We keep birds off airfields, orchards and fish farms, and birds soon get used to anything that stays in one place. We want a six-rotor drone that brings the scaring equipment to them, built and repaired in our own workshop for our field crews.

1. We need 60 a year. This is a premium tool: reliability and repair come before price, but tooling must make sense at this number.
2. It carries 5 kg of scaring equipment: loud sound, a flashing lamp and a laser spot that the operator aims by camera. The spot must reach 140 degrees across the front, from level to straight down. The same place must accept another load of up to 5 kg.
3. Ready to fly with that load, it weighs no more than 30 kg, because two people lift it.
4. It hovers for 13 minutes on a charge with the full load. Crews change the batteries outdoors, without tools, in gusts up to 15 m/s.
5. It takes off from orchard tracks, so it measures at most 2.7 m across the turning propellers.
6. For transport it fits a van bay 1.1 m square and 0.8 m high, standing on its own feet. One person makes it ready without tools or loose parts.
7. It works in light rain, dust and salt air, and lands on grass. Allow for a nose-first landing at twice its weight.
8. One command from the remote stops the rotors and all scaring equipment. The laser can't work without a key, and its beam must never strike the drone itself.
9. If one rotor stops, the drone must still come down under control.

**Design reasoning**

**Hover time sets the propellers**

I assume 25.5 kg with the load, which leaves 4.5 kg under the limit. Each rotor then lifts 25.5 × 9.81 / 6 = 42 N. With 770 mm propellers the ideal hover power is about 1,510 W for all six. I allow 2,680 W, which asks 56% overall of propeller, motor and controller. At full power the scaring equipment's converter supplies up to 180 W more. Two 22.2 V, 18 Ah packs in series hold 799 Wh. Using 80% of that gives 639 / (2,680 + 180) = 0.22 h, or 13 minutes. With 16 Ah packs, 0.5 kg lighter, it would be 12.

Smaller propellers would make a handier machine, but ideal power rises as the diameter falls. At 600 mm the same load needs about 3,440 W to hover, and the packs last under 11 minutes. So I keep 770 mm and put the rotors 814 mm from the centre. Each arm rises 3 degrees, so the discs lean inward and their centres lie 810 mm apart, with about 40 mm between tips. The circle over the tips is 2.39 m.

A motor of 100 rpm/V gives 0.095 N m per ampere. I expect 49 N of thrust at 1.9 N m, its continuous rating, so hover takes 1.6 N m. For the most thrust I take 149 N, at 4,200 rpm and about the motor's 5.5 N m peak. The propeller sits directly on the motor, with no gear to wear. Its 12 mm shaft runs in two 6901 bearings, and thrust pulls the lower one against a shoulder.

**Folding 2.39 m into a van bay**

Arms folded level can't lie close round the body: from its fold pin an arm reaches 549 mm to the end of its pod, but the next pin is only 326 mm away. Swung square to their roots they would clear each other, but still measure about 1.3 m across. Folding down uses height that the payload largely needs anyway. The pins lie 557 mm above the floor, so the folded pods hang 10 mm clear of it. The blades swing along their arms, and the folded machine is about 0.91 m across and 0.67 m high.

The pin sits 15 mm below the tube's axis. Thrust therefore presses the faces above it together, and the latch carries none of the thrust. Peak thrust makes 149 × 0.489 = 73 N m at the pin. With the faces bearing about 30 mm above it, the pin takes 2.4 kN: 43 MPa in double shear on 6 mm of hardened stainless steel. On the ground a sprung lever hooks over a catch pin and holds up the arm. All of this stays attached, so nothing can get lost.

The arms are 40 × 1.2 mm tubes in 6061 aluminium. At the clamp's outer edge the moment is 149 × 0.627 = 93 N m, which gives 68 MPa, about a quarter of yield. Carbon tube of the same size would save some 0.6 kg in all, with the stubs. But it would set carbon against aluminium sockets in salt air, and I have 4.5 kg in hand.

**A frame between two plates**

Taken to the middle of its clamp, an arm's moment is 97 N m. One thin plate would have to bend under it. Two 2 mm plates, 50 mm apart, turn it into a pull and a push of about 1.9 kN in their own planes. Milled clamps grip the tubes between them, and four upright webs lead the load towards the legs. The plates and webs are laser-cut, which needs no dies.

The batteries stand in a tray that lifts out through the upper plate and opens the way to the distribution board and the 125 A fuse. Hover draws about 60 A. The flight controller caps the controllers' total at 175 A, which the fuse must bear only briefly.

Canopy, belly and lid are vacuum-formed ASA, which stands sunlight; at 60 a year, injection moulds of this size wouldn't pay. The lid clears the straps over the 73 mm tall packs by about 6 mm, and closes with two rubber latches. A 15 m/s gust pushes the open lid with about 20 N. From the nose, two cords take this. From behind it makes about 4 N m, and the hinge's friction of 1 N m can't hold the lid open. Straps and plugs also open by hand.

**Blades and landing gear**

The blades are the only injection-moulded pieces. They have twist and thin edges, and a rotor's pair must match; 360 of each hand a year justify two moulds. I estimate 57 g a blade, centred 172 mm from the shaft, so at full speed it pulls 0.057 × 0.172 × 440² = 1.9 kN. An 8 mm steel pin, held at both ends, takes this: even bent from its lower end alone it sees 1.9 kN × 4.2 mm / 50 mm³ = 160 MPa, and 303 stainless steel yields at about 240.

One splayed leg a side joins a 480 mm skid, with a brace between the two sides. Two legs a side would support the skids better, but add weight and joints. A nose-first landing at twice the weight puts 250 N on each skid's tip. At the tee, 203 mm back, that makes 109 MPa in the 20 × 2 mm tube. The tee is printed nylon and is the piece I trust least here.

**Sound, lamp and laser**

Lamp, laser and electronics share a printed nylon housing under the body, held by four M4 screws and connected by one sealed plug. Two 50 W horns stand on slotted rails behind the brace, which leaves the middle arms room to fold while the horns point straight out. A horn ahead of the brace would shade a level laser beam from about 45 degrees of pan on its side. With both behind, the balance lies about 11 mm further aft, and each rear rotor lifts 1 N more.

The laser head pans through 160 degrees and tilts from 20 degrees up to straight down. The aiming camera looks along the beam, 16 mm beside it. Its weight hangs in two bearings, so the pan servo only turns it. The tilting pod, under 0.1 kg and less than 30 mm off balance, needs below 0.03 N m of the servo's 0.65 N m.

**Leads, assembly and service**

Power and signal leads run inside the arms. They pass the fold up to 26 mm above its pin, so folding takes about 40 mm of lead; a loose coil in each tube gives 50 mm. Speed controllers sit in the pods, against finned covers.

Motors, pods and arms are built on the bench. The frame is then closed round the arm stubs, and landing gear, avionics, canopy and payload follow. Arms, propellers, batteries and lid come last. A damaged arm comes off at its fold pin once its leads are unplugged at the board.

**Check against the brief**

The lid's locking stay and the larger packs named under 4, the coated stators and sealed stainless bearings under 7, and the position sensors under 8 are still missing from the model that follows, and hold up its release.

1. Volume: met. Only blades and formed shells need moulds; the rest needs jigs at most. Price: not costed.
2. Load: 5 kg, met: six rotors at their rating should lift 294 N, and 26.2 kg weighs 257 N. Another load can hang from the same plate, but the horns and their leads must then come off too, which is a workshop job. Laser reach: missed in part. The head moves far enough, and both horns stand clear of the beam, but it must be blanked where it would meet the undercarriage. The undercarriage's shadow stays: may the pilot turn the drone to reach past it?
3. Mass: 25.5 kg by estimate. By rough densities the modelled pieces add up to about 26.2 kg without the leads, still well under 30 kg; to be tested on the scales.
4. Hover: 13 minutes by calculation with the converter at full power, if the drone weighs the 25.5 kg that I estimate. One 0.6 kg heavier would fall below that, and the 26.2 kg under 3 would: 639 / (2,790 + 180) = 0.215 h, or 12.9 minutes, and less with the leads. So by the modelled mass it is missed. Packs of 20 Ah, 0.5 kg heavier, would give 710 / (2,870 + 180) = 0.23 h, or 14 minutes before the leads are counted; tray and lid must be fitted to them, and the time tested. Battery change without tools: met. The lid in gusts: missed. From behind, friction holds it only to about 7 m/s, so crews must set the nose into the wind. A short folding stay that locks open must be added near the hinge, clear of the battery leads, and hold these 4 N m; its links, its lock and its feet on the thin shells have to be worked out.
5. Span: 2.39 m, met.
6. Folded size: 0.91 m across and 0.67 m high, met while the horns point straight out and the blades stay upright along their arms, without tools or loose parts. The 10 mm under the pods suits a van floor, not rough grass. Folding where it lands stays open until the legs are lengthened, for which the bay's height leaves 130 mm. Nothing locks the rotors, so only friction and the pull of the motors' magnets keep the blades from swinging down to the floor; to be tested in a moving van. If they slip, each arm needs a captive clip for them.
7. Weather: to be tested. The shell is a hood, open at its seam and below, and air passes through the motors, so salt spray will reach them: coated stators and sealed stainless bearings must still be specified. On grass the horn rails, lowest between the skids, hang 84 mm up; landing there is untested. By calculation the skid tube holds in the hard landing, at 109 MPa against a yield of about 276; the printed tees, and the legs with their bolt holes, need a drop test.
8. Stop: the command stops the controllers and cuts the payload's converter; to be tested. The key switch breaks the laser's supply: met. Keeping the beam off the drone rests on the blanking, to be tested. It knows only the angles it orders, so position sensors on pan and tilt must be added first. The laser's safety class still needs its own assessment.
9. Rotor failure: to be tested. With the opposite rotor idling, four must give 63 N each, at about 2.4 N m, above their continuous rating but well below peak. The two rotors beside the dead one turn one way and the other two the other way, so each tilt towards or away from the dead one also turns the drone and heading can't be held. The flight controller has yet to be set to give it up and hold only tilt and descent.

The blade's neck comes first in the tests, because thrust bends it while spin pulls on it.

design.py (build123d, millimetres) builds the pieces and their assembly, and ends with product, the parts list, where each made piece names the folder of its shop programs. Its other words: bodies: what moves as one, the first standing still; joins: how the copies of a body hold; joints: a tree, each at 0 in the pose drawn; stops: copies that meet at the end of a range; springs: their two ends; cables: drawn only; order: each copy with the way it comes from, and how far; show: about six seconds of the product at work; slings: cloth or cord fast to two bodies; bends: pressed aside as the other moves; yearly: how many are made in a year; spec: the ratings, loads, sizes and flows of such a product; drives: what moves each axis; tools: tool points with their payload; balances: it walks, flies, swims or balances. Part 1 of 4:

FILE: design.py
"""Six-rotor folding bird-control drone. The nose points to -y; arm 1 points to +x and the others follow anticlockwise."""

import math
from functools import cache

from build123d import *


# Skeleton
ARMS = 6
SEAM_Z = 572  # axis of the stub tubes, and the seam between canopy and belly
FOLD_R, FOLD_DROP, FOLD_RANGE = 326, 15, 90  # the fold pin: from the centre, and under the tube's axis
DIHEDRAL = 3
ARM_LENGTH = 489.5  # fold pin to rotor axis
TUBE_D, TUBE_WALL, TUBE_SEAT, TUBE_HOLE = 40, 1.2, 40.2, 3.3
STUB_FROM = 138
M3_HOLE, BOLT_HOLE, CLINCH_HOLE = 3.4, 4.3, 4.2  # clearance for M3 and M4, and the seat of an M3 clinch nut

# Shells
SEAM_GAP = 0.3  # both shells are screwed to the fold bases, and don't bear on each other
SHELL_WALL, SHELL_LEAN = 2, 3  # the crown's and the flank's centres lie this far past the seam, for draft
BODY_R, CROWN_R, FLANK_R, BILGE_R = 207, 80, 130, 45
DECK_Z, DECK_EDGE, HATCH_R, BELLY_Z = 609, 6, 174, 491
SHOULDER_END, SHOULDER_R, SHOULDER_FLARE_AT, SHOULDER_FLARE, SHOULDER_BLEND = 307.5, 25.3, 280, 480, 16
SHOULDER_SCREW_AT, CANOPY_SCREW_ANGLE, BELLY_SCREW_ANGLE, SHELL_HOLE = 289, 45, 102, 3.6  # angles from the top
GASKET_R, GASKET_T = (185, 194), 3  # soft foam; the lid's rim sinks a third into it. It sheds rain: the body is a hood, open at its seam and below
LID_ROWS = [(603, 194, 194), (611, 193.8, 193.8), (620, 193.5, 193.5), (628, 191, 192), (641, 176, 186), (656, 154, 175), (671, 129, 160)]  # z, half width, half length
LID_Z, LID_TOP, LID_CREASE, LID_SLOPE, LID_STEP, LID_TAIL, LID_EDGE = 611, 666, -21, 13, 108, 656, 6
LID_RECESS, LID_RECESS_Y = (128, 40, 1.5), 37
LID_PIVOT, LID_RANGE = (220, 606), 100
LID_WASHER, LID_WASHER_GAP = (4.3, 12, 1.5), 1.2  # rubber, squeezed by the hinge bolt: 1 N m holds the open lid in a wind
LID_PEG_D, LID_PEG_TIP, LID_PEG_PLAY = 8, DECK_Z - 7, 0.6  # two pegs centre the shut lid in the hatch
KNUCKLE_D, KNUCKLE_TOP, KNUCKLE_EYE, KNUCKLE_W, HINGE_W = 27, 640, 7, 12, 28
LATCH_X, LATCH_BAR, LATCH_BAR_Y, LATCH_BAR_UP, LATCH_FOOT = 32, (8, 30), -163, 5.7, (-214, 600)
LATCH_T, LATCH_KNEE = 5, (-191.5, 626.6)  # the taut latch runs over the lid's front edge
STAY_X, STAY_D, STAY_HOLE, STAY_KNOT, STAY_FOOT_Y, STAY_EYE, STAY_LOW = 106, 2.5, 3, 6, -95, (-108, 627), 616  # two cords hold the open lid
BOND = 0.1  # glue line on the formed shells
GNSS_D, GNSS_Y, GNSS_Z, GNSS_H, GNSS_SCREWS = 100, -252, 612, 25, [(-20, 0), (20, 0)]
PUCK_D, PUCK_R, PUCK_TOP = 35, 263, 607
WHIP_D, WHIP_Z, WHIP_FROM, WHIP_TO, WHIP_STUD = 17, 530, 186, 286, 9

# Centre frame
PLATE_T, PLATE_R, PLATE_FLAT = 2, 190, 32
CLAMP_R, CLAMP_L, CLAMP_W, CLAMP_H, CLAMP_GAP, CLAMP_WINDOW = 164, 46, 59, 25, 0.5, (26, 53, 5.5)
CLAMP_HOLES = [(sx * 18, sy * 24.5) for sx in (-1, 1) for sy in (1, -1)]
LOWER_Z, UPPER_Z = SEAM_Z - CLAMP_H - PLATE_T, SEAM_Z + CLAMP_H  # undersides
DOWEL, DOWEL_X, DOWEL_HOLE = (4, 10), -18, 4.1  # pressed into the lower clamp; it sets the clamp on the plate, and the tube's roll and reach
WEB_R, WEB_ANGLES, WEB = 175, (30, 150, 210, 330), (128, 2 * CLAMP_H - 0.2)  # shear webs lead the weight from the other arms to those with the legs
WEB_TAB, WEB_TABS, TAB_PLAY = 14, (-48, 0, 48), 0.25
WELL, WELL_Y, FUSE_NOTCH = (209, 164), 25, (54, 28, 5)
BATTERY, PAD_T = (195, 78, 73), 2
TRAY_LIP, END_PAD = (140, 33), (136, 30)  # padded lips stop the packs endwise, and keep them off the upper plate's edge
TRAY_LENGTH, TRAY_LIFT, TRAY_SINK_D, TRAY_POSTS = 198, 25, 6.72, [(s * 88, WELL_Y + y) for y in (-55, 55) for s in (1, -1)]
TRAY_Z = LOWER_Z + PLATE_T + TRAY_LIFT
STRAP_X, STRAP_W, STRAP_T = 50, 20, 1.5
BOARD_T, POWER_BOARD_R, POWER_BOARD_LIFT = 1.6, 72, 8
POWER_BOARD_HOLES = [(sx * 54, sy * 31) for sx in (1, -1) for sy in (1, -1)]
ARM_PLUG_R, ARM_PLUG_Y, SIGNAL_PLUGS = 57, 3.6, [(65, angle) for angle in (16, 76, 136, 164, 224, 316)]  # XT60 for the power, JST PH for the throttle
TERMINALS, TERMINAL_PITCH, FEED_PLUG, LOOM_PLUG = [(x, s * y) for s in (1, -1) for x, y in ((37, 12), (25, 26))], 4.435, (-12, 0), (0, -62)  # two M5 bush terminals a pole; XT30 on the underside
FUSE_AT, FUSE_SIZE, FUSE_SCREW_Y = (89, 50), (50, 22, 24), 15.5
PLUG_AT, PLUG_SIZE, PLUG_SCREW_Y, PLUG_PIN_Y, PLUG_H = [(140, 56), (140, -56)], (16, 32), 21, 8, 14
PILOT_Y, PILOT_SIZE, DAMPER_H, DAMPERS = -100, (70, 45, 18), 8, [(sx * 44, sy * 22) for sx in (1, -1) for sy in (1, -1)]
PILOT_SCREWS = [(-28, 0), (28, 0)]
RADIO_Y, RADIO_SIZE, RADIO_SCREW_X = 138, (64, 40, 16), 37
LARGE_GROMMET, SMALL_GROMMET = (30, 24), (12, 7)  # hole and bore; for 2 mm walls
LOOM_HOLE, AERIAL_HOLE = (0, -150), (0, 168)

# Fold joint; x runs outward from the fold pin, z up from the tube's axis
FOLD_HEAD_R, FOLD_CHEEK_Y, FOLD_KNUCKLE, FOLD_GAP_Y, FOLD_PIN_D = 24.5, 19, 7, 12.5, 6
SLEEVE_D, SLEEVE_FROM, HEAD_FROM, STUB_TO = 46.2, -52, -18, -12
KNUCKLE_PLAY, STOP_FROM = 0.4, (20, 5)  # the base bears on the socket only beyond this much from the pin: open, and folded
FORK_BACK, FORK_TOP, FOLD_WASHER_T = -8.5, -6.5, 1.6
PASSAGE_D, PASSAGE_Z = 22, 7
ROOT_FILLET = 6.2  # for a long 12 mm cutter
SOCKET_R, COLLAR_TO, SOCKET_TO, SOCKET_SCREW_X, SOCKET_SCREW_ANGLE = 23.1, 13, 63, 56, 50
LUG_Y, LUG_GAP_Y, LUG_R, LATCH_PIN_D = 8, 4, 4.5, 4
LEVER_PIN, LEVER_REACH = (-1, 33.5), 56.5
LEVER_HEEL, LEVER_TIP, LEVER_W, LEVER_TIP_W, LEVER_WEB, LEVER_TOP, LEVER_UNDER = -16, 86, 20, 12, 7.6, 8.5, 5
LEVER_TAB_W = 19  # the finger tab at its tip
LEVER_TAIL, LEVER_TOE, HOOK_DEPTH, HOOK_PLAY = (-6.5, -7.7), (5, -8.9), 4.5, 0.15  # tail and toe are the lever's two stops
SPRING_X, SPRING_D, SPRING_SEAT, SPRING_WIRE, SPRING_SINK, SPRING_FREE = -11, 6.5, 7, 1, 1.5, 22  # 29 N, or 0.32 N m on the shut lever
SPRING_FITTED = LEVER_PIN[1] + LEVER_UNDER - FOLD_HEAD_R + 2 * SPRING_SINK

# Motor pod; x runs outward from the rotor's axis, z up from the tube's axis
POD_R, POD_TOP, POD_BOTTOM, POD_ROOM_D, POD_DECK_T = 46, 22.5, -4, 76, 4
NECK_FROM, NECK_TO, POD_TUBE_TO, POD_PASSAGE = -114, -58, -58.5, (14, 5)
POD_SEAT, POD_THROAT, NECK_CUTS = TUBE_D + 0.1, (36, -50), (0, 6.6)
EAR_Y, EAR_TO, EAR_Z, SLIT_Z, SLIT_W, SLIT_TO = 30, -89, (-9, 2), -2, 1.5, -86
PINCH_SCREWS = [(x, s * 26) for x in (-106.5, -95.5) for s in (1, -1)]
RIVET_X = -79
HOOD_R, HOOD_Y, HOOD_TOP, HOOD_SLOPE_R = 59, 25, 13, 50
POD_LAMP_X, POD_LAMP, POD_LAMP_DEPTH, LENS_H, LENS_SCREWS = 51, (7, 24), 5, 12, [(48.5, 19), (48.5, -19)]
COVER_T, COVER_SCREW_R, FIN_H, FIN_R, FIN_PITCH, FIN_GAP, FIN_GAPS = 3, 42, 16, (38, 34), 7, 5, 9
ESC_SIZE, ESC_X = (52, 48, 13), 3
PHASE_HOLE, POD_DRAIN = (-31, 12), (-4 * FIN_PITCH, 0)  # the hole is sealed round the leads with silicone

# Motor, inside
MOTOR_D, MOTOR_PCD, MOTOR_PILOT, MOTOR_FLANGE_TOP, STATOR_SEAT, BEARING_TOP = 90, 40, (30, 2), 28, 33, 56
BEARING = (12, 24, 6)  # 6901
PRELOAD_SPRING = (20.5, 23.7, 0.8)  # under the upper bearing's outer ring, which slides in its seat
STATOR_D, STATOR_BORE, STACK, SLOTS, POLES, AIR_GAP, RING_BORE, RING_FROM = 81, 32, (35, 53), 36, 40, 0.5, 86.4, 29
BELL_RIM, BELL_TOP, HUB_PCD, SHAFT_HEAD = 61, 63, 23, (16, 2)
WINDOW_R, WINDOW_W, WINDOW_ARC = 33, 12, 40
# Air enters under the base, rises through its windows and the winding, and is flung out between the vanes under the bell's closed top
DUCT_W, DUCT_H, FAN_R = 10, 3, 26
INLET_ANGLES, FAN_ANGLES = [90 * k + i * WINDOW_ARC / 2 for k in range(4) for i in (-1, 0, 1)], range(0, 360, 30)

# Propeller
PROP_D, BLADE_PIVOT, HUB_W, HUB_D, HUB_T, HUB_RIB = 770, 32, 20, 34, 9, (15, 4, 16)
ROOT_R, ROOT_T, BLADE_WASHER, WAVE_GAP, HUB_PLATE_T, BLADE_PIN_D = 12, 7.3, (20, 0.5), 0.7, 3, 8
BLADE_Z = BELL_TOP + HUB_T + BLADE_WASHER[1] + ROOT_T / 2
HUB_PLATE_Z = BLADE_Z + ROOT_T / 2 + BLADE_WASHER[1] + WAVE_GAP
BLADE_ROWS = [  # from the pivot; leading edge ahead, and up; chord in plan; pitch angle; thickness
    (9, 7, 0, 14, 0, 4.2), (14, 13, 0.2, 26, 2, 4.3), (23, 17, 2, 37, 8, 4.4), (35, 20, 4.5, 47, 14.5, 4.4), (52, 22, 7, 53, 18, 4.4), (80, 23, 8, 54, 18, 4.4),
    (125, 23, 7.5, 51, 16, 4.2), (180, 22, 6.5, 46, 13.5, 3.8), (235, 20, 5.5, 41, 11.5, 3.2), (285, 17, 4.7, 35, 9.5, 2.6), (320, 14, 4.3, 29, 8.5, 2.1), (340, 11, 4.1, 24, 7.5, 1.8),
    (PROP_D / 2 - BLADE_PIVOT, 7, 4, 17, 7, 1.4),
]  # the wing is set above its eye, so that its own pull takes the thrust's bending off the neck
BLADE_CAMBER, BLADE_EDGE = 0.035, 1  # the trailing edge keeps this thickness and ends in a round, so that it fills and doesn't chip
ROOT_CORE_R, ROOT_WEB = (6.6, 8.8), 3.8
ROOT_STOP, ROOT_STOP_D, ROOT_STOP_T = (11, 10), 6, 5  # the root's shoulders, which meet the hub's rib before the wing meets anything
BLADE_PIN_HEAD, BLADE_PIN_SINK, BLADE_PIN_TAP = (11, 1.5), (11.5, 1.7), 11
BLADE_BEARINGS = [(102, -85), (97.5, -91.5), (89, -89), (99.5, -88.5), (90.5, -95), (97, -87)]  # where each rotor's two blades point, from the arm's axis

# Landing gear
SKID_X, SKID_Z, SKID_D, SKID_LENGTH, SKID_WALL, GEAR_WALL = 312, 18, 20, 480, 2, 1.5
GRIP_D, GRIP_LENGTH, GRIP_PITCH, GRIP_OVER = 36, 207, 26, 6
LEG_D, LEG_SPLAY, LEG_FROM, LEG_TO = 25, 17.5, 16, 523  # along the leg, from the skid's axis; the folded pods hang 10 above the ground
LEG_SOCKET_FROM, LEG_SOCKET_W, LEG_BOLTS, LEG_FLANGE_T = 473, 31, (68, 482), 8
BRACE_D, BRACE_Z, BRACE_HALF, BRACE_BOLT_X, FOOT_WALL, FOOT_ARM_X, FOOT_HEIGHT, FOOT_LENGTH, SKID_BOLT_Y = 18, 113, 263, 243, 4, 231, 128, 74, 26
GUSSET_T, GUSSET_TO = 22, 58  # the tee's web, from the skid up the leg

# Horns
RAIL_X, RAIL_W, RAIL_LENGTH, RAIL_TAIL, RAIL_SLOT, RAIL_LIP = 219, 20, 206, 9, 6.2, 1.8
SADDLE_SCREWS, SADDLE_ENDS, SADDLE_HEEL, SADDLE_T, SADDLE_HOLE = (0, 16, 32), (-13, 42), 16, 24, 5.3  # the first screw goes through the brace
HORN_OUT = 118  # both horns stand behind the brace, out of the laser's way, on rails under it; the folded arms pass them
SWIVEL_D, SWIVEL_T, HORN_PIVOT, HORN_TILT, HORN_LUG = 80, 5.5, (29, 18), 18, (48, -52, 9, 12)  # pivot and lug
SWIVEL_SWING, PEG_D, PEG_R, HORN_DIPS = 30, 8, 34, (6, 30)  # stops
DRIVER_D, DRIVER_FROM, HORN_NECK_D, HORN_NECK = 104, -50, 82, (2, 32)
HORN_ROWS = [(30, 72, 66, 24), (70, 86, 67, 18), (112, 120, 73, 15), (146, 158, 80, 11)]  # along; width, height, corner
HORN_RIM, DRIVER_SEAM = (2, 5), -42  # the bead round the mouth, and the joint of the driver's cap
HORN_LEAD_Z = 30  # the lead leaves the cap above its centre

# Payload
POST_D, POSTS = 10, [(sx * 53, sy * 42) for sx in (1, -1) for sy in (1, -1)]
HANGER, HANGER_Z, HANGER_T, HANGER_HOLE = (146, 134), 377, 3, 4.5
HANGER_TAB, HANGER_PLAY, HANGER_SCREW, INSERT = (56, 19), 0.2, (18, 12), (5, 8)  # two tabs are bent down beside the housing's neck, and screwed to it from front and rear
BULKHEAD_D, BULKHEAD_SCREWS, BULKHEAD_PLUG = 21, [(0, 16), (0, -16)], (25, 54)  # the payload's one sealed connector
HOUSING_PLAN, HOUSING_Z, HOUSING_CHAMFER, HOUSING_WALL = (163, 75, 85, 150), (302, 335, 345), 13, 2  # half widths at the side and at the front
TIER_PLAN, FLOOR_Z, FLOOR_T = (118, 100, 78, 145), 253, 3
NECK, PANEL = (84, 88), (132, 85, 1.5)
FLOOR_POSTS, FLOOR_POST_TOP, FRONT_SCREW_Z = [(sx * 66, sy * 135.5) for sy in (-1, 1) for sx in (1, -1)], 332, (264, 280)
LAMP_Z, LAMP_Y, LAMP_D, LAMP_FLANGE, LAMP_BODY, LAMP_SCREW_X = 308, -158, 80, 6, (70, 44), 20
LAMP_GLASS, LAMP_ROOM, LED_SIZE = (64, 3), (60, 22), (30, 2)
AMPLIFIER_AT, AMPLIFIER, CONVERTER_AT, CONVERTER, UNIT_EAR = (0, 86), (100, 64, 32), (-78, 0), (90, 58, 30), 6
PAYLOAD_BOARD_AT, PAYLOAD_BOARD, PAYLOAD_BOARD_HOLES, BOSS_H = (76, 0), (60, 90), [(sx * 25, sy * 40) for sx in (1, -1) for sy in (1, -1)], 8
PAYLOAD_PLUGS = {"supply": (0, -38), "amplifier": (0, 38), "lamp": (-24, -27), "laser": (-24, -16), "tilt": (-24, -4), "pan": (-24, 8), "loom": (-24, 24), "camera": (24, 26), "sound": (24, 6), "enable": (24, 16), "key": (-13, 36)}
PAN_FROM, PAN_D, PAN_FLANGE, PAN_SCREW_R, SPINDLE_FROM, SPINDLE_HEAD, SPINDLE_FLAT = 248, 30, (50, 3), 21, 236, (15, 6), 5
PAN_POSE, PAN_SWEEP, TILT_RANGE = 3.5, 160, (-90, 20)  # the beam passes under the visor; the controller blanks it where it would meet the undercarriage
VISOR_R, VISOR_HALF, VISOR_Z, VISOR_T, BUMPER_W = 162, 49, 237, 6, 5
TILT_AT, TILT_POD, CHEEK_X, CHEEK_T = (-60, 186), (39, 60, 26), 22, 7
LASER, CAMERA, LASER_X, CAMERA_X = (16, 60), (12, 18), 6, -10
SERVO, SERVO_AXIS, SERVO_EARS, SERVO_UP, SERVO_SPLINE = (40.4, 20, 36.7), 10.1, (54.5, 2.5), 10, (5.9, 15.4)  # standard servo, 25-tooth spline
SERVO_HORN = (16, 7, 3)
SERVO_HOLES = [(x, y) for x in (-34.85, 14.65) for y in (5, -5)]
MOTOR_FOOT = POD_TOP - MOTOR_PILOT[1]
PAN_TO = PAN_FROM + BEARING_TOP - MOTOR_FOOT  # the pan axis shares the motors' bearings and spacer
PAN_SERVO_Z = PAN_TO + 3 + SERVO_SPLINE[1]

UP = (Align.CENTER, Align.CENTER, Align.MIN)
DOWN = (Align.CENTER, Align.CENTER, Align.MAX)
SIDES = (1, -1)


def polar(r, angle):
    return r * math.cos(math.radians(angle)), r * math.sin(math.radians(angle))


def turned(point, angle, about=(0, 0)):
    """A point of a plane, turned anticlockwise."""
    c, s = polar(1, angle)
    u, v = point[0] - about[0], point[1] - about[1]
    return about[0] + c * u - s * v, about[1] + s * u + c * v


def ring_of(count, r, start=0):
    return [polar(r, start + 360 * k / count) for k in range(count)]


def outline(*corners):
    """A face through corners (u, v); a third figure rounds that corner."""
    with BuildSketch(mode=Mode.PRIVATE) as shape:
        with BuildLine():
            Polyline(*[c[:2] for c in corners], close=True)
        make_face()
        for u, v, *r in corners:
            if r:
                fillet(shape.vertices().sort_by_distance((u, v, 0))[0], r[0])
    face = shape.face()
    return face if face.normal_at().Z > 0 else -face


def lathe(*corners):
    """A solid of revolution about z through corners (r, z)."""
    section = outline(*corners)
    with BuildPart(mode=Mode.PRIVATE) as piece:
        with BuildSketch(Plane.XZ):
            add(section)
        revolve(axis=Axis.Z)
    return piece.part


def drill(places, d, depth, z=0):
    """Holes that run down from z, at points of the plan or at placed frames."""
    with Locations([p if isinstance(p, Location) else Pos(*p, z) for p in places]):
        Cylinder(d / 2, depth, align=DOWN, mode=Mode.SUBTRACT)


def facing(at, way):
    """The frame at a point whose z points that way."""
    return Plane(origin=at, z_dir=way).location


def round_tube(x, r, angle):
    """The frame on the skin of a tube along x, so many degrees from its top, with z outward."""
    return Pos(x, 0, 0) * Rot(angle, 0, 0) * Pos(0, 0, r)


# ---------------------------------------------------------------- standard parts

CAP_HEADS = {2.5: (4.5, 2), 3: (5.5, 2.5), 4: (7, 3), 5: (8.5, 4), 6: (10, 5)}  # ISO 4762: head, key
BUTTON_HEADS = {3: (5.7, 1.65, 2), 4: (7.6, 2.2, 2.5), 5: (9.5, 2.75, 3)}  # ISO 7380: head, height, key
LOCK_NUTS = {4: (7, 3.2, 5), 6: (10, 5.2, 7)}  # ISO 10511: flats, hexagon, height
E_CLIPS = {3.2: (7, 0.6), 4: (9, 0.7)}  # DIN 6799: outside, thickness


def key_socket(flats, top, depth):
    extrude(Pos(0, 0, top) * Face(Wire.make_polygon(ring_of(6, flats / math.sqrt(3)))), amount=depth, dir=(0, 0, -1), mode=Mode.SUBTRACT)


@cache
def make_cap_screw(d, length):
    head, key = CAP_HEADS[d]
    with BuildPart() as screw:
        add(lathe((0, -length), (d / 2, -length), (d / 2, 0), (head / 2, 0), (head / 2, 0.9 * d), (0.45 * head, d), (0, d)))
        key_socket(key, d, 0.55 * d)
    return screw.part


@cache
def make_button_screw(d, length):
    head, height, key = BUTTON_HEADS[d]
    with BuildPart() as screw:
        add(lathe((0, -length), (d / 2, -length), (d / 2, 0), (head / 2, 0), (head / 2, 0.15 * height), (0.42 * head, 0.6 * height), (0.24 * head, height), (0, height)))
        key_socket(key, height, 0.6 * height)
    return screw.part


@cache
def make_tapping_screw(length):
    with BuildPart() as screw:
        add(lathe((0, -length), (0.3, -length), (1.45, 2.3 - length), (1.45, 0), (2.75, 0), (2.75, 1.4), (1.8, 2.4), (0, 2.4)))
        with Locations(Pos(0, 0, 2.4), Pos(0, 0, 2.4) * Rot(0, 0, 90)):
            Box(3, 0.6, 1.2, align=DOWN, mode=Mode.SUBTRACT)
    return screw.part


def make_hexagon_bolt(d, length, flats, height):
    with BuildPart() as bolt:
        with BuildSketch():
            RegularPolygon(flats / 2, 6, major_radius=False)
        extrude(amount=height)
        Cylinder(d / 2, length, align=DOWN)
    return bolt.part


@cache
def make_lock_nut(d):
    flats, hexagon, height = LOCK_NUTS[d]
    with BuildPart() as nut:
        with BuildSketch():
            RegularPolygon(flats / 2, 6, major_radius=False)
        extrude(amount=hexagon)
        Cylinder(0.46 * flats, height, align=UP)
        Hole(d / 2)
    return nut.part


@cache
def make_washer(bore, outside, thickness):
    with BuildPart() as washer:
        Cylinder(outside / 2, thickness, align=UP)
        Hole(bore / 2)
    return washer.part


def make_e_clip(groove):
    outside, thickness = E_CLIPS[groove]
    with BuildPart() as clip:
        with BuildSketch():
            Circle(outside / 2)
            Circle(groove / 2, mode=Mode.SUBTRACT)
            Rectangle(outside, 0.85 * groove, align=(Align.MIN, Align.CENTER), mode=Mode.SUBTRACT)
        extrude(amount=thickness)
    return clip.part


def make_standoff(length):
    """M3, male below and female above."""
    with BuildPart() as standoff:
        with BuildSketch():
            RegularPolygon(2.75, 6, major_radius=False)
        extrude(amount=length)
        Cylinder(1.5, 6, align=DOWN)
        drill([(0, 0)], 3, 6, length)
    return standoff.part


def make_countersunk_screw():
    """ISO 10642, M3 x 6."""
    with BuildPart() as screw:
        add(lathe((0, -6), (1.5, -6), (1.5, -1.86), (3.36, 0), (0, 0)))
        key_socket(2, 0, 1.3)
    return screw.part


def make_dowel():
    """ISO 2338."""
    r, length = DOWEL[0] / 2, DOWEL[1]
    with BuildPart() as dowel:
        add(lathe((0, 0), (r - 0.4, 0), (r, 0.4), (r, length - 0.4), (r - 0.4, length), (0, length)))
    return dowel.part


def make_insert():
    """A brass heat-set insert, M4."""
    with BuildPart() as insert:
        Cylinder(INSERT[0] / 2, INSERT[1], align=DOWN)
        Hole(2)
    return insert.part


def make_clinch_nut():
    """M3; its body stands on z = 0, and its shank goes into the sheet."""
    with BuildPart() as nut:
        add(lathe((1.5, -0.9), (CLINCH_HOLE / 2, -0.9), (CLINCH_HOLE / 2, 0), (3.15, 0), (3.15, 1.5), (1.5, 1.5)))
    return nut.part


def make_grommet(hole, bore):
    """A push-in grommet with a coned lip; the wall's outer face is z = 0."""
    r, wall = hole / 2, 2
    with BuildPart() as grommet:
        add(lathe((bore / 2, 2, 0.5), (r + 2, 2, 0.8), (r + 2, 0), (r, 0), (r, -wall), (r + 0.7, -wall), (r - 0.8, -wall - 3), (bore / 2, -wall - 3, 0.5)))
    return grommet.part


def make_bearing_inner():
    return make_washer(BEARING[0], 15.8, BEARING[2])


def make_bearing_outer():
    r, width = BEARING[1] / 2, BEARING[2]
    with BuildPart() as ring:
        add(lathe((7.95, 0.3), (10.1, 0.3), (10.1, 0), (r, 0), (r, width), (10.1, width), (10.1, width - 0.3), (7.95, width - 0.3)))
    return ring.part


def make_rivet():
    """Blind rivet 3.2 x 8, as set through the pod's neck and the tube."""
    back = TUBE_D / 2 - TUBE_WALL - POD_TOP - 0.15
    with BuildPart() as rivet:
        add(lathe((0, 1.3), (1.6, 1.2), (3.35, 0.45), (3.35, 0), (1.6, 0), (1.6, back), (2.3, back - 0.4), (2.3, back - 1.6), (1.6, back - 3.2), (0, back - 3.2)))
    return rivet.part


# ---------------------------------------------------------------- shells and lid

@cache
def hull(inset, side, end=SHOULDER_END):
    """The body with its six shoulders, so far inside its skin: the canopy's form (side 1) or the belly's (side -1)."""
    mid = SEAM_Z - side * SHELL_LEAN
    flare = Vector(SHOULDER_FLARE_AT, SHOULDER_R + SHOULDER_FLARE)
    with BuildPart(mode=Mode.PRIVATE) as shoulder:
        with BuildSketch(Plane.XY):
            with BuildLine():
                arc = CenterArc(flare, SHOULDER_FLARE + inset, -103, 13)
                Polyline(arc @ 1, (end, SHOULDER_R - inset), (end, 0), ((arc @ 0).X, 0), arc @ 0)
            make_face()
        revolve(axis=Axis.X)
    with BuildPart(mode=Mode.PRIVATE) as form:
        with BuildSketch(Plane.XZ.rotated((0, 0, 30))):
            with BuildLine():
                if side > 0:
                    wall = CenterArc((BODY_R - CROWN_R, mid), CROWN_R - inset, -60, 125)
                    low = wall @ 0
                else:
                    turn = math.degrees(math.asin((mid - BELLY_Z - BILGE_R) / (FLANK_R - BILGE_R)))
                    wall = CenterArc((BODY_R - FLANK_R, mid), FLANK_R - inset, -turn, turn + 30)
                    low = CenterArc(Vector(BODY_R - FLANK_R, mid) + polar(FLANK_R - BILGE_R, -turn), BILGE_R - inset, -90, 90 - turn) @ 0
                Polyline(low, (0, low.Y), (0, (wall @ 1).Y), wall @ 1)
            make_face()
        revolve(axis=Axis.Z)
        with Locations([Pos(0, 0, SEAM_Z) * Rot(0, 0, 60 * k) * Rot(-90 * side, 0, 0) for k in range(ARMS)]):
            add(shoulder.part)
        fillet(form.edges().filter_by(GeomType.BSPLINE), SHOULDER_BLEND + inset)
        if side > 0:
            split(bisect_by=Plane.XY.offset(DECK_Z - inset), keep=Keep.BOTTOM)
            fillet(form.faces().sort_by(Axis.Z)[-1].edges(), DECK_EDGE - inset)
    return form.part


def arm_root(k):
    return Pos(0, 0, SEAM_Z) * Rot(0, 0, 60 * k)


def shoulder_screws(angle, r=SHOULDER_R):
    return [arm_root(k) * round_tube(SHOULDER_SCREW_AT, r, s * angle) for k in range(ARMS) for s in SIDES]


LEAD_HOLE_D, PUCK_HOLE_D, PUCK_HOLE_DEPTH, WHIP_HOLE_D = 7, 5, 17, 13
LEAD_HOLE = facing((0, -BODY_R - 2, 588), (0, -1, 0))  # the satellite antenna's lead
PUCK_HOLES = [Pos(s * (PUCK_R - 8), 0, PUCK_TOP) for s in SIDES]
LEG_WINDOW, LEG_WINDOW_X, LEG_WINDOW_H, BELLY_PORT = (58, 37, 6), 163, 33, LARGE_GROMMET[0]


def make_canopy():
    with BuildPart() as canopy:
        add(hull(0, 1))
        add(hull(SHELL_WALL, 1, SHOULDER_END + 5), mode=Mode.SUBTRACT)
        split(bisect_by=Plane.XY.offset(SEAM_Z + SEAM_GAP / 2), keep=Keep.TOP)
        drill([(0, 0)], 2 * HATCH_R, 5, DECK_Z + 1)
        drill(shoulder_screws(CANOPY_SCREW_ANGLE, SHOULDER_R + 1), SHELL_HOLE, 6)
        drill([LEAD_HOLE], LEAD_HOLE_D, 12)
        drill(PUCK_HOLES, PUCK_HOLE_D, PUCK_HOLE_DEPTH)
    return canopy.part


WHIP_HOLES = [facing((s * BODY_R, 0, WHIP_Z), (s, 0, 0)) for s in SIDES]


def make_belly():
    with BuildPart() as belly:
        add(hull(0, -1))
        add(hull(SHELL_WALL, -1, SHOULDER_END + 5), mode=Mode.SUBTRACT)
        split(bisect_by=Plane.XY.offset(SEAM_Z - SEAM_GAP / 2), keep=Keep.BOTTOM)
        with BuildSketch(Plane.XY.offset(BELLY_Z - 1)):
            with Locations([(s * LEG_WINDOW_X, 0) for s in SIDES]):
                RectangleRounded(*LEG_WINDOW)
            with Locations(POSTS):
                Circle(POST_D / 2 + 1)
            Circle(BELLY_PORT / 2)
        extrude(amount=LEG_WINDOW_H, mode=Mode.SUBTRACT)
        drill(shoulder_screws(BELLY_SCREW_ANGLE, SHOULDER_R + 1), SHELL_HOLE, 6)
        drill(WHIP_HOLES, WHIP_HOLE_D, 20)
    return belly.part


def lid_roof(y):
    """The height of the lid's front slope."""
    return LID_TOP + (y - LID_CREASE) * math.tan(math.radians(LID_SLOPE))


@cache
def lid_form(inset):
    """The lid so far inside its skin; it runs on below the rim."""
    def half_size(column, z):
        skin = Edge.make_spline([(row[column], row[0]) for row in LID_ROWS])
        line = Edge.make_spline([skin @ (k / 24) + (skin % (k / 24)).rotate(Axis.Z, 90) * inset for k in range(25)])
        return line.find_intersection_points(Edge.make_line((0, z), (BODY_R, z)))[0].X

    side = outline((-230, 580), (-230, lid_roof(-230)), (LID_CREASE, LID_TOP, 90), (LID_STEP, LID_TOP, 14), (LID_STEP + 16, LID_TAIL, 14), (230, LID_TAIL), (230, 580))
    length, width, depth = LID_RECESS
    with BuildPart(mode=Mode.PRIVATE) as form:
        for z in range(LID_Z - 6, LID_TOP + 3, 3):
            with BuildSketch(Plane.XY.offset(z)):
                Ellipse(half_size(1, z), half_size(2, z))
        loft()
        with BuildSketch(Plane.YZ):
            add(side)
            if inset:
                offset(amount=-inset)
        extrude(amount=220, both=True, mode=Mode.INTERSECT)
        flank = form.faces().sort_by(SortBy.AREA).filter_by(GeomType.BSPLINE)[-1]
        fillet(flank.wires().sort_by(Axis.Z)[-1].edges().filter_by(lambda e: min((e @ 0).Z, (e @ 1).Z) > LID_Z), LID_EDGE - inset)
        for z, grow in ((-depth, 0), (1, 5)):
            with BuildSketch(Plane.XY.offset(LID_TOP - inset + z)):
                with Locations((0, LID_RECESS_Y)):
                    RectangleRounded(length + 2 * grow + inset / 2, width + 2 * grow + inset / 2, 8 + grow + inset / 4)
        loft(mode=Mode.SUBTRACT)
    return form.part


def make_lid():
    with BuildPart() as lid:
        add(lid_form(0))
        split(bisect_by=Plane.XY.offset(LID_Z), keep=Keep.TOP)
        add(lid_form(SHELL_WALL), mode=Mode.SUBTRACT)
    return lid.part


def make_lid_gasket():
    return make_washer(2 * GASKET_R[0], 2 * GASKET_R[1], GASKET_T)


def crown():
    """The canopy's round wall and its glue line, which the brackets are hollowed to."""
    with BuildPart(mode=Mode.PRIVATE) as wall:
        with BuildSketch(Plane.XZ):
            with Locations((BODY_R - CROWN_R, SEAM_Z - SHELL_LEAN)):
                Circle(CROWN_R + BOND)
        revolve(axis=Axis.Z)
    return wall.part


def make_lid_knuckle():
    y, z = LID_PIVOT
    r, foot = KNUCKLE_D / 2, z + KNUCKLE_EYE + 1
    with BuildPart() as knuckle:
        with Locations((0, y, 0)):
            add(lathe((0, foot), (r, foot), (r, KNUCKLE_TOP, r - 0.5), (0, KNUCKLE_TOP)))
        with BuildSketch(Plane.YZ):
            with Locations((y, z + 4)):
                SlotCenterToCenter(8, 2 * KNUCKLE_EYE, rotation=90)
        extrude(amount=KNUCKLE_W / 2, both=True)
        with BuildSketch(Plane.XY.offset(foot)):  # the pad that is bonded to the lid
            add(outline((-10, y), (-22, 199), (-48, 190), (-48, 172), (48, 172), (48, 190), (22, 199), (10, y)))
        extrude(amount=16)
        with Locations((0, BOND, 0)):
            add(lid_form(0), mode=Mode.SUBTRACT)
        drill([facing((20, y, z), (1, 0, 0))], BOLT_HOLE, 40)
    return knuckle.part


def make_hinge_bracket():
    y, z = LID_PIVOT
    stop = [turned((y + u, z + KNUCKLE_EYE + 1), -LID_RANGE, LID_PIVOT) for u in (2, 24)]
    with BuildPart() as bracket:
        with BuildSketch(Plane.YZ):
            add(outline((195, 576), (stop[1][0] - 8, 576), stop[1], stop[0], (y, z), (y - KNUCKLE_EYE, z), (207, 600), (195, 600)))
            with Locations(LID_PIVOT):
                Circle(KNUCKLE_EYE)
        extrude(amount=HINGE_W / 2, both=True)
        with Locations((0, y, z - KNUCKLE_EYE - 2)):
            Box(KNUCKLE_W + 2 * LID_WASHER_GAP, 2 * KNUCKLE_EYE + 12, 20, align=UP, mode=Mode.SUBTRACT)
        with Locations((0, 203, 576)):
            Box(70, 14, 22, align=UP)
        add(crown(), mode=Mode.SUBTRACT)
        drill([facing((20, y, z), (1, 0, 0))], BOLT_HOLE, 40)
    return bracket.part


def make_nose_bracket():
    # carries the satellite antenna and the feet of the lid's latches
    foot_y, foot_z = LATCH_FOOT
    with BuildPart() as bracket:
        with BuildSketch(Plane.YZ):
            add(outline((-190, 576), (-209, 576), (foot_y - 7, 588), (foot_y - 7, foot_z), (-190, foot_z)))
        extrude(amount=LATCH_X + 9, both=True)
        with BuildSketch(Plane.YZ):
            add(outline((-208, 580), (GNSS_Y - 15, GNSS_Z - 4), (GNSS_Y - 15, GNSS_Z), (-208, GNSS_Z)))
        extrude(amount=9, both=True)
        with Locations((0, GNSS_Y, GNSS_Z)):
            Cylinder(28, 4, align=DOWN)
        add(crown(), mode=Mode.SUBTRACT)
        drill([(x, GNSS_Y + y) for x, y in GNSS_SCREWS], M3_HOLE, 5, GNSS_Z)
        drill([(s * LATCH_X, foot_y) for s in SIDES], 2.3, 9, foot_z)
        with BuildSketch(Plane.YZ):  # the lead's channel
            add(outline((-190, 584), (-212, 584, 10), (-238, GNSS_Z - 9, 10), (-238, GNSS_Z + 1), (-228, GNSS_Z + 1), (-228, 605), (-210, 592), (-190, 592)))
        extrude(amount=4, both=True, mode=Mode.SUBTRACT)
    return bracket.part


KEEPER = Pos(0, LATCH_BAR_Y, lid_roof(LATCH_BAR_Y)) * Rot(LID_SLOPE, 0, 0)


def make_latch_keeper():
    d, length = LATCH_BAR
    with BuildPart() as keeper:
        with BuildSketch(Plane.YZ):
            add(outline((-12, BOND), (7, BOND), (7, LATCH_BAR_UP - d / 2), (0, LATCH_BAR_UP - d / 2), (-2.4, LATCH_BAR_UP + 3.4), (-6, LATCH_BAR_UP + 3.4), (-12, 2)))
            with Locations((0, LATCH_BAR_UP)):
                Circle(d / 2, mode=Mode.SUBTRACT)
        extrude(amount=length / 2 + 1, both=True)
        with Locations((0, 0, LATCH_BAR_UP - d / 2)):
            Box(9, 30, 12, align=UP, mode=Mode.SUBTRACT)
    return keeper.part


def make_lid_latch():
    """A rubber T latch, stretched from 56 to 66 between screw and bar: it pulls with 20 N."""
    d, length = LATCH_BAR
    foot_y, foot_z = LATCH_FOOT
    bar = turned((LATCH_BAR_Y, lid_roof(LATCH_BAR_Y) + LATCH_BAR_UP), LID_SLOPE, (LATCH_BAR_Y, lid_roof(LATCH_BAR_Y)))
    heel, half = foot_y + 7, LATCH_T / 2
    knee = Vector(LATCH_KNEE) + polar(LATCH_T, 130)
    with BuildPart() as latch:
        with BuildSketch(Plane.YZ):
            add(outline((foot_y - 6, foot_z), (heel, foot_z), (*LATCH_KNEE, LID_EDGE), (bar[0], bar[1] - half), (bar[0], bar[1] + half), (knee.X, knee.Y, LID_EDGE + LATCH_T), (heel - 4, foot_z + 3), (foot_y - 6, foot_z + 3)))
        extrude(amount=d / 2, both=True)
        with Locations(Pos(0, *bar) * Rot(0, 90, 0)):
            add(lathe((0, -length / 2), (d / 2, -length / 2, 3), (d / 2, length / 2, 3), (0, length / 2)))
        drill([(0, foot_y)], 3.2, 4, foot_z + 3.5)
    return latch.part


def make_stay_eye():
    # bonded under the lid's front slope, with the peg that enters the hatch
    y, z = STAY_EYE
    under = lambda u, below=0: (u, lid_roof(u) - (SHELL_WALL + BOND) / polar(1, LID_SLOPE)[0] - below)
    r = LID_PEG_D / 2
    peg_y = -math.sqrt((HATCH_R - LID_PEG_PLAY - r) ** 2 - STAY_X ** 2)
    peg_top = under(peg_y, 1.5)[1]
    with BuildPart() as eye:
        with BuildSketch(Plane.YZ):
            add(outline(under(peg_y - r - 1), under(peg_y - r - 1, 3), under(y + 24, 3), under(y + 24)))
        extrude(amount=8, both=True)
        with Locations((0, peg_y, 0)):
            add(lathe((0, LID_PEG_TIP), (r - 2.5, LID_PEG_TIP), (r, LID_PEG_TIP + 4), (r, peg_top), (0, peg_top)))
        with BuildSketch(Plane.YZ):
            add(outline(under(y), (y, z - 4, 1), (y + 9, z - 4, 3), under(y + 20, 1), under(y + 20)))
        extrude(amount=4.5, both=True)
        drill([facing((0, y, z), (0, -1, 0))], STAY_HOLE, 24)
    return eye.part


def make_lid_stay():
    """A cord with a knot at each end, as it lies folded; it comes taut when the lid is open."""
    (y, z), foot = STAY_EYE, (STAY_FOOT_Y, UPPER_Z)
    taut, r = math.dist(turned(STAY_EYE, -LID_RANGE, LID_PIVOT), foot), (z - STAY_LOW) / 2
    fold = (taut + y + STAY_FOOT_Y - (STAY_LOW - UPPER_Z) - (1.5 * math.pi - 2) * r) / 2
    knot = lathe((0, 0), (STAY_KNOT / 2, 0, 1), (STAY_KNOT / 2, 5, 2), (0, 5))
    with BuildPart() as stay:
        with BuildLine(Plane.YZ) as run:
            FilletPolyline(foot, (STAY_FOOT_Y, STAY_LOW), (fold, STAY_LOW), radius=r)
            ThreePointArc((fold, STAY_LOW), (fold + r, z - r), (fold, z))
            Line((fold, z), STAY_EYE)
        with BuildSketch(Plane(origin=(0, *foot))):
            Circle(STAY_D / 2)
        sweep(path=run.wire())
        with Locations(facing((0, *foot), (0, 0, -1)), facing((0, y, z), (0, -1, 0))):
            add(knot)
    return stay.part


def make_satellite_antenna():
    r = GNSS_D / 2
    with BuildPart() as antenna:
        add(lathe((0, 0), (r - 4, 0), (r, 4), (r, 11), (r - 0.8, 11), (r - 0.8, 12), (r, 12), (r, GNSS_H, 3), (0, GNSS_H)))
        drill(GNSS_SCREWS, 3, 7, 7)
    return antenna.part


def make_antenna_cap():
    with BuildPart() as cap:
        with Locations((PUCK_R, 0, 0)):
            add(lathe((0, SEAM_Z + 12), (PUCK_D / 2, SEAM_Z + 12), (PUCK_D / 2, PUCK_TOP, 2), (0, PUCK_TOP)))
        drill([(PUCK_R, 0)], PUCK_D - 7, 30, PUCK_TOP - 1.5)
        with Locations((0, 0, BOND)):
            add(hull(0, 1), mode=Mode.SUBTRACT)
    return cap.part


def make_heading_antenna():
    with BuildPart() as patch:
        Box(18, 18, 5.5, align=DOWN)
        with Locations((0, 0, -5.5)):  # ground plane, with the amplifier
            Cylinder(13.5, BOARD_T, align=DOWN)
    return patch.part


def make_whip_antenna():
    """z runs outward from the seat; the stud is M8."""
    length = WHIP_TO - WHIP_FROM
    with BuildPart() as whip:
        add(lathe((0, -WHIP_STUD), (4, -WHIP_STUD), (4, 0), (5.5, 0), (5.5, 20), (WHIP_D / 2, 23), (WHIP_D / 2, length, 6), (0, length)))
    return whip.part


# ---------------------------------------------------------------- centre frame

CLAMP_BOLTS = [turned((CLAMP_R + x, y), 60 * k) for k in range(ARMS) for x, y in CLAMP_HOLES]
FUSE_SCREWS = [(FUSE_AT[0], FUSE_AT[1] + s * FUSE_SCREW_Y) for s in SIDES]
DOWELS = ring_of(ARMS, CLAMP_R + DOWEL_X)
LOWER_NUTS = TRAY_POSTS + POWER_BOARD_HOLES + FUSE_SCREWS
UPPER_NUTS = [(x, y + s * PLUG_SCREW_Y) for x, y in PLUG_AT for s in SIDES] + [(s * RADIO_SCREW_X, RADIO_Y) for s in SIDES]


def plate_outline():
    """With the slots for the webs' tabs."""
    with BuildSketch(mode=Mode.PRIVATE) as plan:
        add(outline(*[(*turned((PLATE_R, s * PLATE_FLAT), 60 * k), 6) for k in range(ARMS) for s in (-1, 1)]))
        with Locations([Rot(0, 0, angle) * Pos(WEB_R, along) for angle in WEB_ANGLES for along in WEB_TABS]):
            Rectangle(PLATE_T + TAB_PLAY, WEB_TAB + TAB_PLAY, mode=Mode.SUBTRACT)
    return plan.sketch


def make_frame_web():
    with BuildPart() as web:
        with BuildSketch():
            RectangleRounded(*WEB, 1)
            with Locations([(along, 0) for along in WEB_TABS]):
                RectangleRounded(WEB_TAB, WEB[1] + 2 * PLATE_T, 0.5)
            with GridLocations(40, 1, 3, 1):
                Circle(13, mode=Mode.SUBTRACT)
        extrude(amount=PLATE_T)
    return web.part


def make_lower_plate():
    with BuildPart() as plate:
        with BuildSketch():
            add(plate_outline())
            with PolarLocations(150, ARMS, 30):
                RectangleRounded(34, 56, 12, mode=Mode.SUBTRACT)
            with PolarLocations(100, ARMS):
                RectangleRounded(44, 34, 12, mode=Mode.SUBTRACT)
            with Locations((0, -94), (0, 94)):
                Circle(20, mode=Mode.SUBTRACT)
            Circle(34, mode=Mode.SUBTRACT)
        extrude(amount=PLATE_T)
        drill(CLAMP_BOLTS + POSTS, 4.5, PLATE_T, PLATE_T)
        drill(LOWER_NUTS, CLINCH_HOLE, PLATE_T, PLATE_T)
        drill(DOWELS, DOWEL_HOLE, PLATE_T, PLATE_T)
    return plate.part


def make_upper_plate():
    with BuildPart() as plate:
        with BuildSketch():
            add(plate_outline())
            with Locations((0, WELL_Y)):
                RectangleRounded(*WELL, 12, mode=Mode.SUBTRACT)
            with Locations(FUSE_AT):  # the fuse's cover and both its bolts are open from above
                RectangleRounded(*FUSE_NOTCH, mode=Mode.SUBTRACT)
            with Locations(PLUG_AT):
                RectangleRounded(PLUG_SIZE[0] + 0.4, PLUG_SIZE[1] + 0.4, 0.5, mode=Mode.SUBTRACT)
            for x, y, d in [(*LOOM_HOLE, LARGE_GROMMET[0]), (*AERIAL_HOLE, SMALL_GROMMET[0]), (-130, -72, 40), (-130, 72, 40), (0, PILOT_Y, 40)]:
                with Locations((x, y)):
                    Circle(d / 2, mode=Mode.SUBTRACT)
        extrude(amount=PLATE_T)
        drill(CLAMP_BOLTS, 4.5, PLATE_T, PLATE_T)
        drill([(x, PILOT_Y + y) for x, y in DAMPERS], 6, PLATE_T, PLATE_T)
        drill(UPPER_NUTS, CLINCH_HOLE, PLATE_T, PLATE_T)
        drill([(s * STAY_X, STAY_FOOT_Y) for s in SIDES], STAY_HOLE, PLATE_T, PLATE_T)
    return plate.part


def make_root_clamp():
    """The upper half; the lower one is the same piece. Two saddles grip the tube, and the webs between them carry the arm's moment. Its bolts are drawn to 2 N m."""
    with BuildPart() as clamp:
        with BuildSketch(Plane.XY.offset(CLAMP_GAP)):
            Rectangle(CLAMP_L, CLAMP_W)
            RectangleRounded(*CLAMP_WINDOW, mode=Mode.SUBTRACT)
        extrude(amount=CLAMP_H - CLAMP_GAP)
        Cylinder(TUBE_D / 2, CLAMP_L, rotation=(0, 90, 0), mode=Mode.SUBTRACT)
        drill(CLAMP_HOLES, BOLT_HOLE, CLAMP_H, CLAMP_H)
        drill([(DOWEL_X, 0)], DOWEL[0], CLAMP_H, CLAMP_H)
    return clamp.part


def tube(d, wall, start, end):
    """A length of tube along x."""
    with BuildPart(mode=Mode.PRIVATE) as piece:
        with BuildSketch(Plane.YZ.offset(start)):
            Circle(d / 2)
            Circle(d / 2 - wall, mode=Mode.SUBTRACT)
        extrude(amount=end - start)
    return piece.part


def shoulder_holes(x, r):
    return [round_tube(x, r, s * a) for a in (CANOPY_SCREW_ANGLE, BELLY_SCREW_ANGLE) for s in SIDES]


STUB_HOLES, STUB_DOWEL = shoulder_holes(SHOULDER_SCREW_AT, TUBE_D / 2), round_tube(CLAMP_R + DOWEL_X, TUBE_D / 2, 180)


def make_stub_tube():
    with BuildPart() as stub:
        add(tube(TUBE_D, TUBE_WALL, STUB_FROM, FOLD_R + STUB_TO))
        drill(STUB_HOLES, TUBE_HOLE, 4)
        drill([STUB_DOWEL], DOWEL_HOLE, 4)
    return stub.part


def flange_section(start, t, height):
    """Sheet between v = 0 and t that bends up from u = start, on an inside radius of t."""
    return outline((start - 1, 0), (start + 2 * t, 0, 2 * t), (start + 2 * t, height), (start + t, height), (start + t, t, t), (start - 1, t))


def tray_floor():
    width = 2 * BATTERY[1] + 2
    with BuildSketch(mode=Mode.PRIVATE) as floor:
        with Locations((0, WELL_Y)):
            RectangleRounded(TRAY_LENGTH - 4, width, 6)
            Rectangle(TRAY_LENGTH, TRAY_LIP[0])
            with Locations([(sx * STRAP_X, sy * width / 2) for sx in SIDES for sy in SIDES]):
                Rectangle(STRAP_W + 2, 2, mode=Mode.SUBTRACT)
            with GridLocations(56, BATTERY[1], 3, 2):
                RectangleRounded(26, 52, 8, mode=Mode.SUBTRACT)
    return floor.sketch


def make_battery_tray():
    """Lifts out through the upper plate, and so opens the way to the power board and the fuse."""
    with BuildPart() as tray:
        extrude(tray_floor(), amount=PLATE_T)
        for s in SIDES:
            with BuildSketch(Plane(origin=(0, WELL_Y, 0), x_dir=(s, 0, 0), z_dir=(0, -s, 0))):
                add(flange_section(TRAY_LENGTH / 2, PLATE_T, TRAY_LIP[1]))
            extrude(amount=TRAY_LIP[0] / 2, both=True)
        with Locations([(x, y, PLATE_T) for x, y in TRAY_POSTS]):
            CounterSinkHole(M3_HOLE / 2, TRAY_SINK_D / 2, counter_sink_angle=90)
    return tray.part


def make_battery_pad():
    with BuildPart() as pad:
        with BuildSketch():
            RectangleRounded(BATTERY[0], 2 * BATTERY[1], 6)
            with Locations([(x, y - WELL_Y) for x, y in TRAY_POSTS]):
                Circle(4, mode=Mode.SUBTRACT)
        extrude(amount=PAD_T)
    return pad.part


def make_battery_end_pad():
    with BuildPart() as pad:
        with BuildSketch():
            RectangleRounded(*END_PAD, 3)
        extrude(amount=PAD_T)
    return pad.part


def make_battery():
    with BuildPart() as pack:
        Box(*BATTERY, align=UP)
        fillet(pack.edges(), 4)
    return pack.part


def make_battery_strap():
    width, height = 2 * BATTERY[1], BATTERY[2] + PAD_T + PLATE_T
    with BuildPart() as strap:
        with BuildSketch(Plane.YZ):
            with Locations((0, height / 2)):
                RectangleRounded(width + 2 * STRAP_T, height + 2 * STRAP_T, STRAP_T)
                Rectangle(width, height, mode=Mode.SUBTRACT)
        extrude(amount=STRAP_W / 2, both=True)
    return strap.part


def make_battery_socket():
    """QS8 panel socket; its flange lies on z = 0."""
    with BuildPart() as socket:
        with BuildSketch():
            RectangleRounded(PLUG_SIZE[0] + 4, 2 * PLUG_SCREW_Y + 8, 3)
        extrude(amount=3)
        Box(*PLUG_SIZE, PLUG_H, align=DOWN)
        with Locations((0, 0, 3)):
            Box(PLUG_SIZE[0] - 3, PLUG_SIZE[1] - 3, 10, align=DOWN, mode=Mode.SUBTRACT)
        drill([(0, s * PLUG_SCREW_Y) for s in SIDES], 3.2, 3, 3)
    return socket.part


def make_battery_plug():
    with BuildPart() as plug:
        with BuildSketch():
            RectangleRounded(*PLUG_SIZE, 3)
        extrude(amount=PLUG_H)
        Box(PLUG_SIZE[0] - 2.96, PLUG_SIZE[1] - 2.96, 9, align=DOWN)  # a little tight in its socket
    return plug.part

def make_fuse_holder():
    length, width, height = FUSE_SIZE
    with BuildPart() as holder:
        Box(length, width, height, align=UP)
        chamfer(holder.edges().group_by(Axis.Z)[-1], 2)
        with BuildSketch():
            SlotCenterToCenter(2 * FUSE_SCREW_Y, 9, rotation=90)
        extrude(amount=2)
        drill([(0, s * FUSE_SCREW_Y) for s in SIDES], 3.2, 2, 2)
    return holder.part


def make_power_board():
    with BuildPart() as board:
        Cylinder(POWER_BOARD_R, BOARD_T, align=UP)
        drill(POWER_BOARD_HOLES, 3.2, BOARD_T, BOARD_T)
        drill([(x + i * TERMINAL_PITCH, y + j * TERMINAL_PITCH) for x, y in TERMINALS for i in (-1, 0, 1) for j in (-1, 0, 1)], 1.85, BOARD_T, BOARD_T)
        drill([(FEED_PLUG[0], FEED_PLUG[1] + s * 2.5) for s in SIDES], 1.8, BOARD_T, BOARD_T)
        drill([turned((ARM_PLUG_R, s * ARM_PLUG_Y), 60 * k) for k in range(ARMS) for s in SIDES], 2.7, BOARD_T, BOARD_T)
    return board.part


def make_damper():
    """A silicone ball that buttons into a 6 mm hole at each end."""
    h, t = DAMPER_H, PLATE_T
    with BuildPart() as damper:
        add(lathe((1.5, -t - 1.2), (3.2, -t - 1.2), (3.7, -t), (3, -t), (3, 0), (5, 0), (6.5, h / 2, 4), (5, h), (3, h), (3, h + t), (3.7, h + t), (3.2, h + t + 1.2), (1.5, h + t + 1.2)))
    return damper.part


def make_controller_plate():
    with BuildPart() as plate:
        with BuildSketch():
            RectangleRounded(2 * DAMPERS[0][0] + 16, 2 * DAMPERS[0][1] + 16, 8)
            RectangleRounded(36, 30, 6, mode=Mode.SUBTRACT)
        extrude(amount=PLATE_T)
        drill(DAMPERS, 6, PLATE_T, PLATE_T)
        drill(PILOT_SCREWS, M3_HOLE, PLATE_T, PLATE_T)
    return plate.part


def make_flight_controller():
    length, width, height = PILOT_SIZE
    with BuildPart() as case:
        Box(length, width, height, align=UP)
        chamfer(case.edges().group_by(Axis.Z)[-1], 2.5)
        with Locations([(x, s * width / 2, 8) for x in (-22, -7.5, 7.5, 22) for s in SIDES]):  # sockets
            Box(11, 2, 5, mode=Mode.SUBTRACT)
        drill(PILOT_SCREWS, 3, 6, 6)
    return case.part


def finned_unit(size, screw_x, ear_t=2):
    """A bought box with cooling ribs and a screw ear at each end."""
    length, width, height = size
    with BuildPart(mode=Mode.PRIVATE) as unit:
        Box(length, width, height, align=UP)
        with Locations((0, 0, height)):
            with GridLocations(1, 6, 1, int(width // 6) - 1):
                Box(length, 3, height / 5, align=DOWN, mode=Mode.SUBTRACT)
        with BuildSketch():
            SlotCenterToCenter(2 * screw_x, 9)
        extrude(amount=ear_t)
        drill([(s * screw_x, 0) for s in SIDES], 3.2, ear_t, ear_t)
    return unit.part


def make_radio():
    return finned_unit(RADIO_SIZE, RADIO_SCREW_X)


# ---------------------------------------------------------------- fold joint

FOLD_PIN = (0, -FOLD_DROP)
CATCH_PIN = turned((LEVER_PIN[0] + LEVER_REACH, LEVER_PIN[1]), -DIHEDRAL, FOLD_PIN)  # in the arm's own frame
LEVER_LIFT = math.degrees(math.asin((LEVER_PIN[1] - FOLD_HEAD_R) / math.hypot(*LEVER_TAIL)) - math.atan2(-LEVER_TAIL[1], -LEVER_TAIL[0]))
TONGUE_Y = FOLD_GAP_Y - FOLD_WASHER_T - 0.1
SLEEVE_HOLES = shoulder_holes(SHOULDER_SCREW_AT - FOLD_R, SLEEVE_D / 2)


def fold_section(r, cheeks):
    """Across the joint: a round with the rib of the latch lugs on top, and with flat cheeks below at the knuckle."""
    with BuildSketch(mode=Mode.PRIVATE) as section:
        Circle(r)
        Rectangle(2 * LUG_Y, LEVER_PIN[1] + LUG_R + 1, align=(Align.CENTER, Align.MIN))
        if cheeks:
            for s in SIDES:
                add(outline((s * FOLD_CHEEK_Y, -30), (s * FOLD_CHEEK_Y, -7.5), (s * 30, 3.5), (s * 30, -30)), mode=Mode.SUBTRACT)
            with Locations((0, -r + 1)):
                Rectangle(2 * FOLD_CHEEK_Y, 14, align=(Align.CENTER, Align.MIN))
                Rectangle(2 * r, 5, align=(Align.CENTER, Align.MAX), mode=Mode.SUBTRACT)
        for s in SIDES:
            fillet(section.vertices().sort_by_distance((s * LUG_Y, r - 1, 0))[0], ROOT_FILLET)
            if cheeks:
                fillet(section.vertices().sort_by_distance((s * FOLD_CHEEK_Y, -7.5, 0))[0], ROOT_FILLET)
                fillet(section.vertices().sort_by_distance((s * FOLD_CHEEK_Y, 1 - r, 0))[0], 3)
    return section.sketch


def make_fold_base():
    lean = lambda u, v: turned((u, v - FOLD_DROP), DIHEDRAL, FOLD_PIN)  # the stop faces lie square to the raised arm
    (x, z), (opened, folded), free = LEVER_PIN, STOP_FROM, FOLD_KNUCKLE - KNUCKLE_PLAY
    face_x = lambda height: lean(FOLD_KNUCKLE, (height + FOLD_DROP) / polar(1, DIHEDRAL)[0] - FOLD_KNUCKLE * math.tan(math.radians(DIHEDRAL)))[0]
    with BuildPart() as base:
        with BuildSketch(Plane.YZ.offset(HEAD_FROM)):
            add(fold_section(FOLD_HEAD_R, True))
        extrude(amount=10 - HEAD_FROM)
        with BuildSketch(Plane.XZ):
            add(outline((-30, -SLEEVE_D / 2), (HEAD_FROM + 0.5, -SLEEVE_D / 2), lean(-10, -FOLD_KNUCKLE), lean(-folded, -FOLD_KNUCKLE), lean(-1, -free),
                        (*lean(free, -free), free), lean(free, opened - 4), lean(FOLD_KNUCKLE, opened),
                        (face_x(z + LUG_R), z + LUG_R, LUG_R), (x - LUG_R, z + LUG_R, LUG_R), (x - LUG_R, FOLD_HEAD_R, ROOT_FILLET), (-30, FOLD_HEAD_R)))
        extrude(amount=30, both=True, mode=Mode.INTERSECT)
        with BuildSketch(Plane.YZ.offset(SLEEVE_FROM)):
            Circle(SLEEVE_D / 2)
        extrude(amount=HEAD_FROM - SLEEVE_FROM)
        with BuildSketch(Plane.YZ.offset(FORK_BACK)):  # the fork for the socket's tongue
            add(outline((-FOLD_GAP_Y, -30), (-FOLD_GAP_Y, FORK_TOP, 2.6), (FOLD_GAP_Y, FORK_TOP, 2.6), (FOLD_GAP_Y, -30)))
        extrude(amount=20, mode=Mode.SUBTRACT)
        with Locations((0, 0, FOLD_HEAD_R)):  # the lever's slot
            Box(40, 2 * LUG_GAP_Y, 20, align=UP, mode=Mode.SUBTRACT)
        with Locations(facing((SLEEVE_FROM, 0, 0), (1, 0, 0))):
            add(tube_seat(STUB_TO - SLEEVE_FROM), mode=Mode.SUBTRACT)
        drill([facing((10, 0, PASSAGE_Z), (1, 0, 0))], PASSAGE_D, 30)
        drill([facing((0, 30, -FOLD_DROP), (0, 1, 0))], FOLD_PIN_D, 60)
        drill([facing((x, 30, z), (0, 1, 0))], LATCH_PIN_D, 60)
        drill([(x + SPRING_X, 0)], SPRING_SEAT, SPRING_SINK, FOLD_HEAD_R)
        drill(SLEEVE_HOLES, 3, 4)
    return base.part


def tube_seat(depth, d=TUBE_SEAT):
    """A bore that runs up z from its chamfered mouth."""
    return lathe((0, 0), (d / 2 + 0.5, 0), (d / 2, 0.5), (d / 2, depth), (0, depth))


def socket_holes(r):
    return [round_tube(SOCKET_SCREW_X, r, s * SOCKET_SCREW_ANGLE) for s in SIDES]
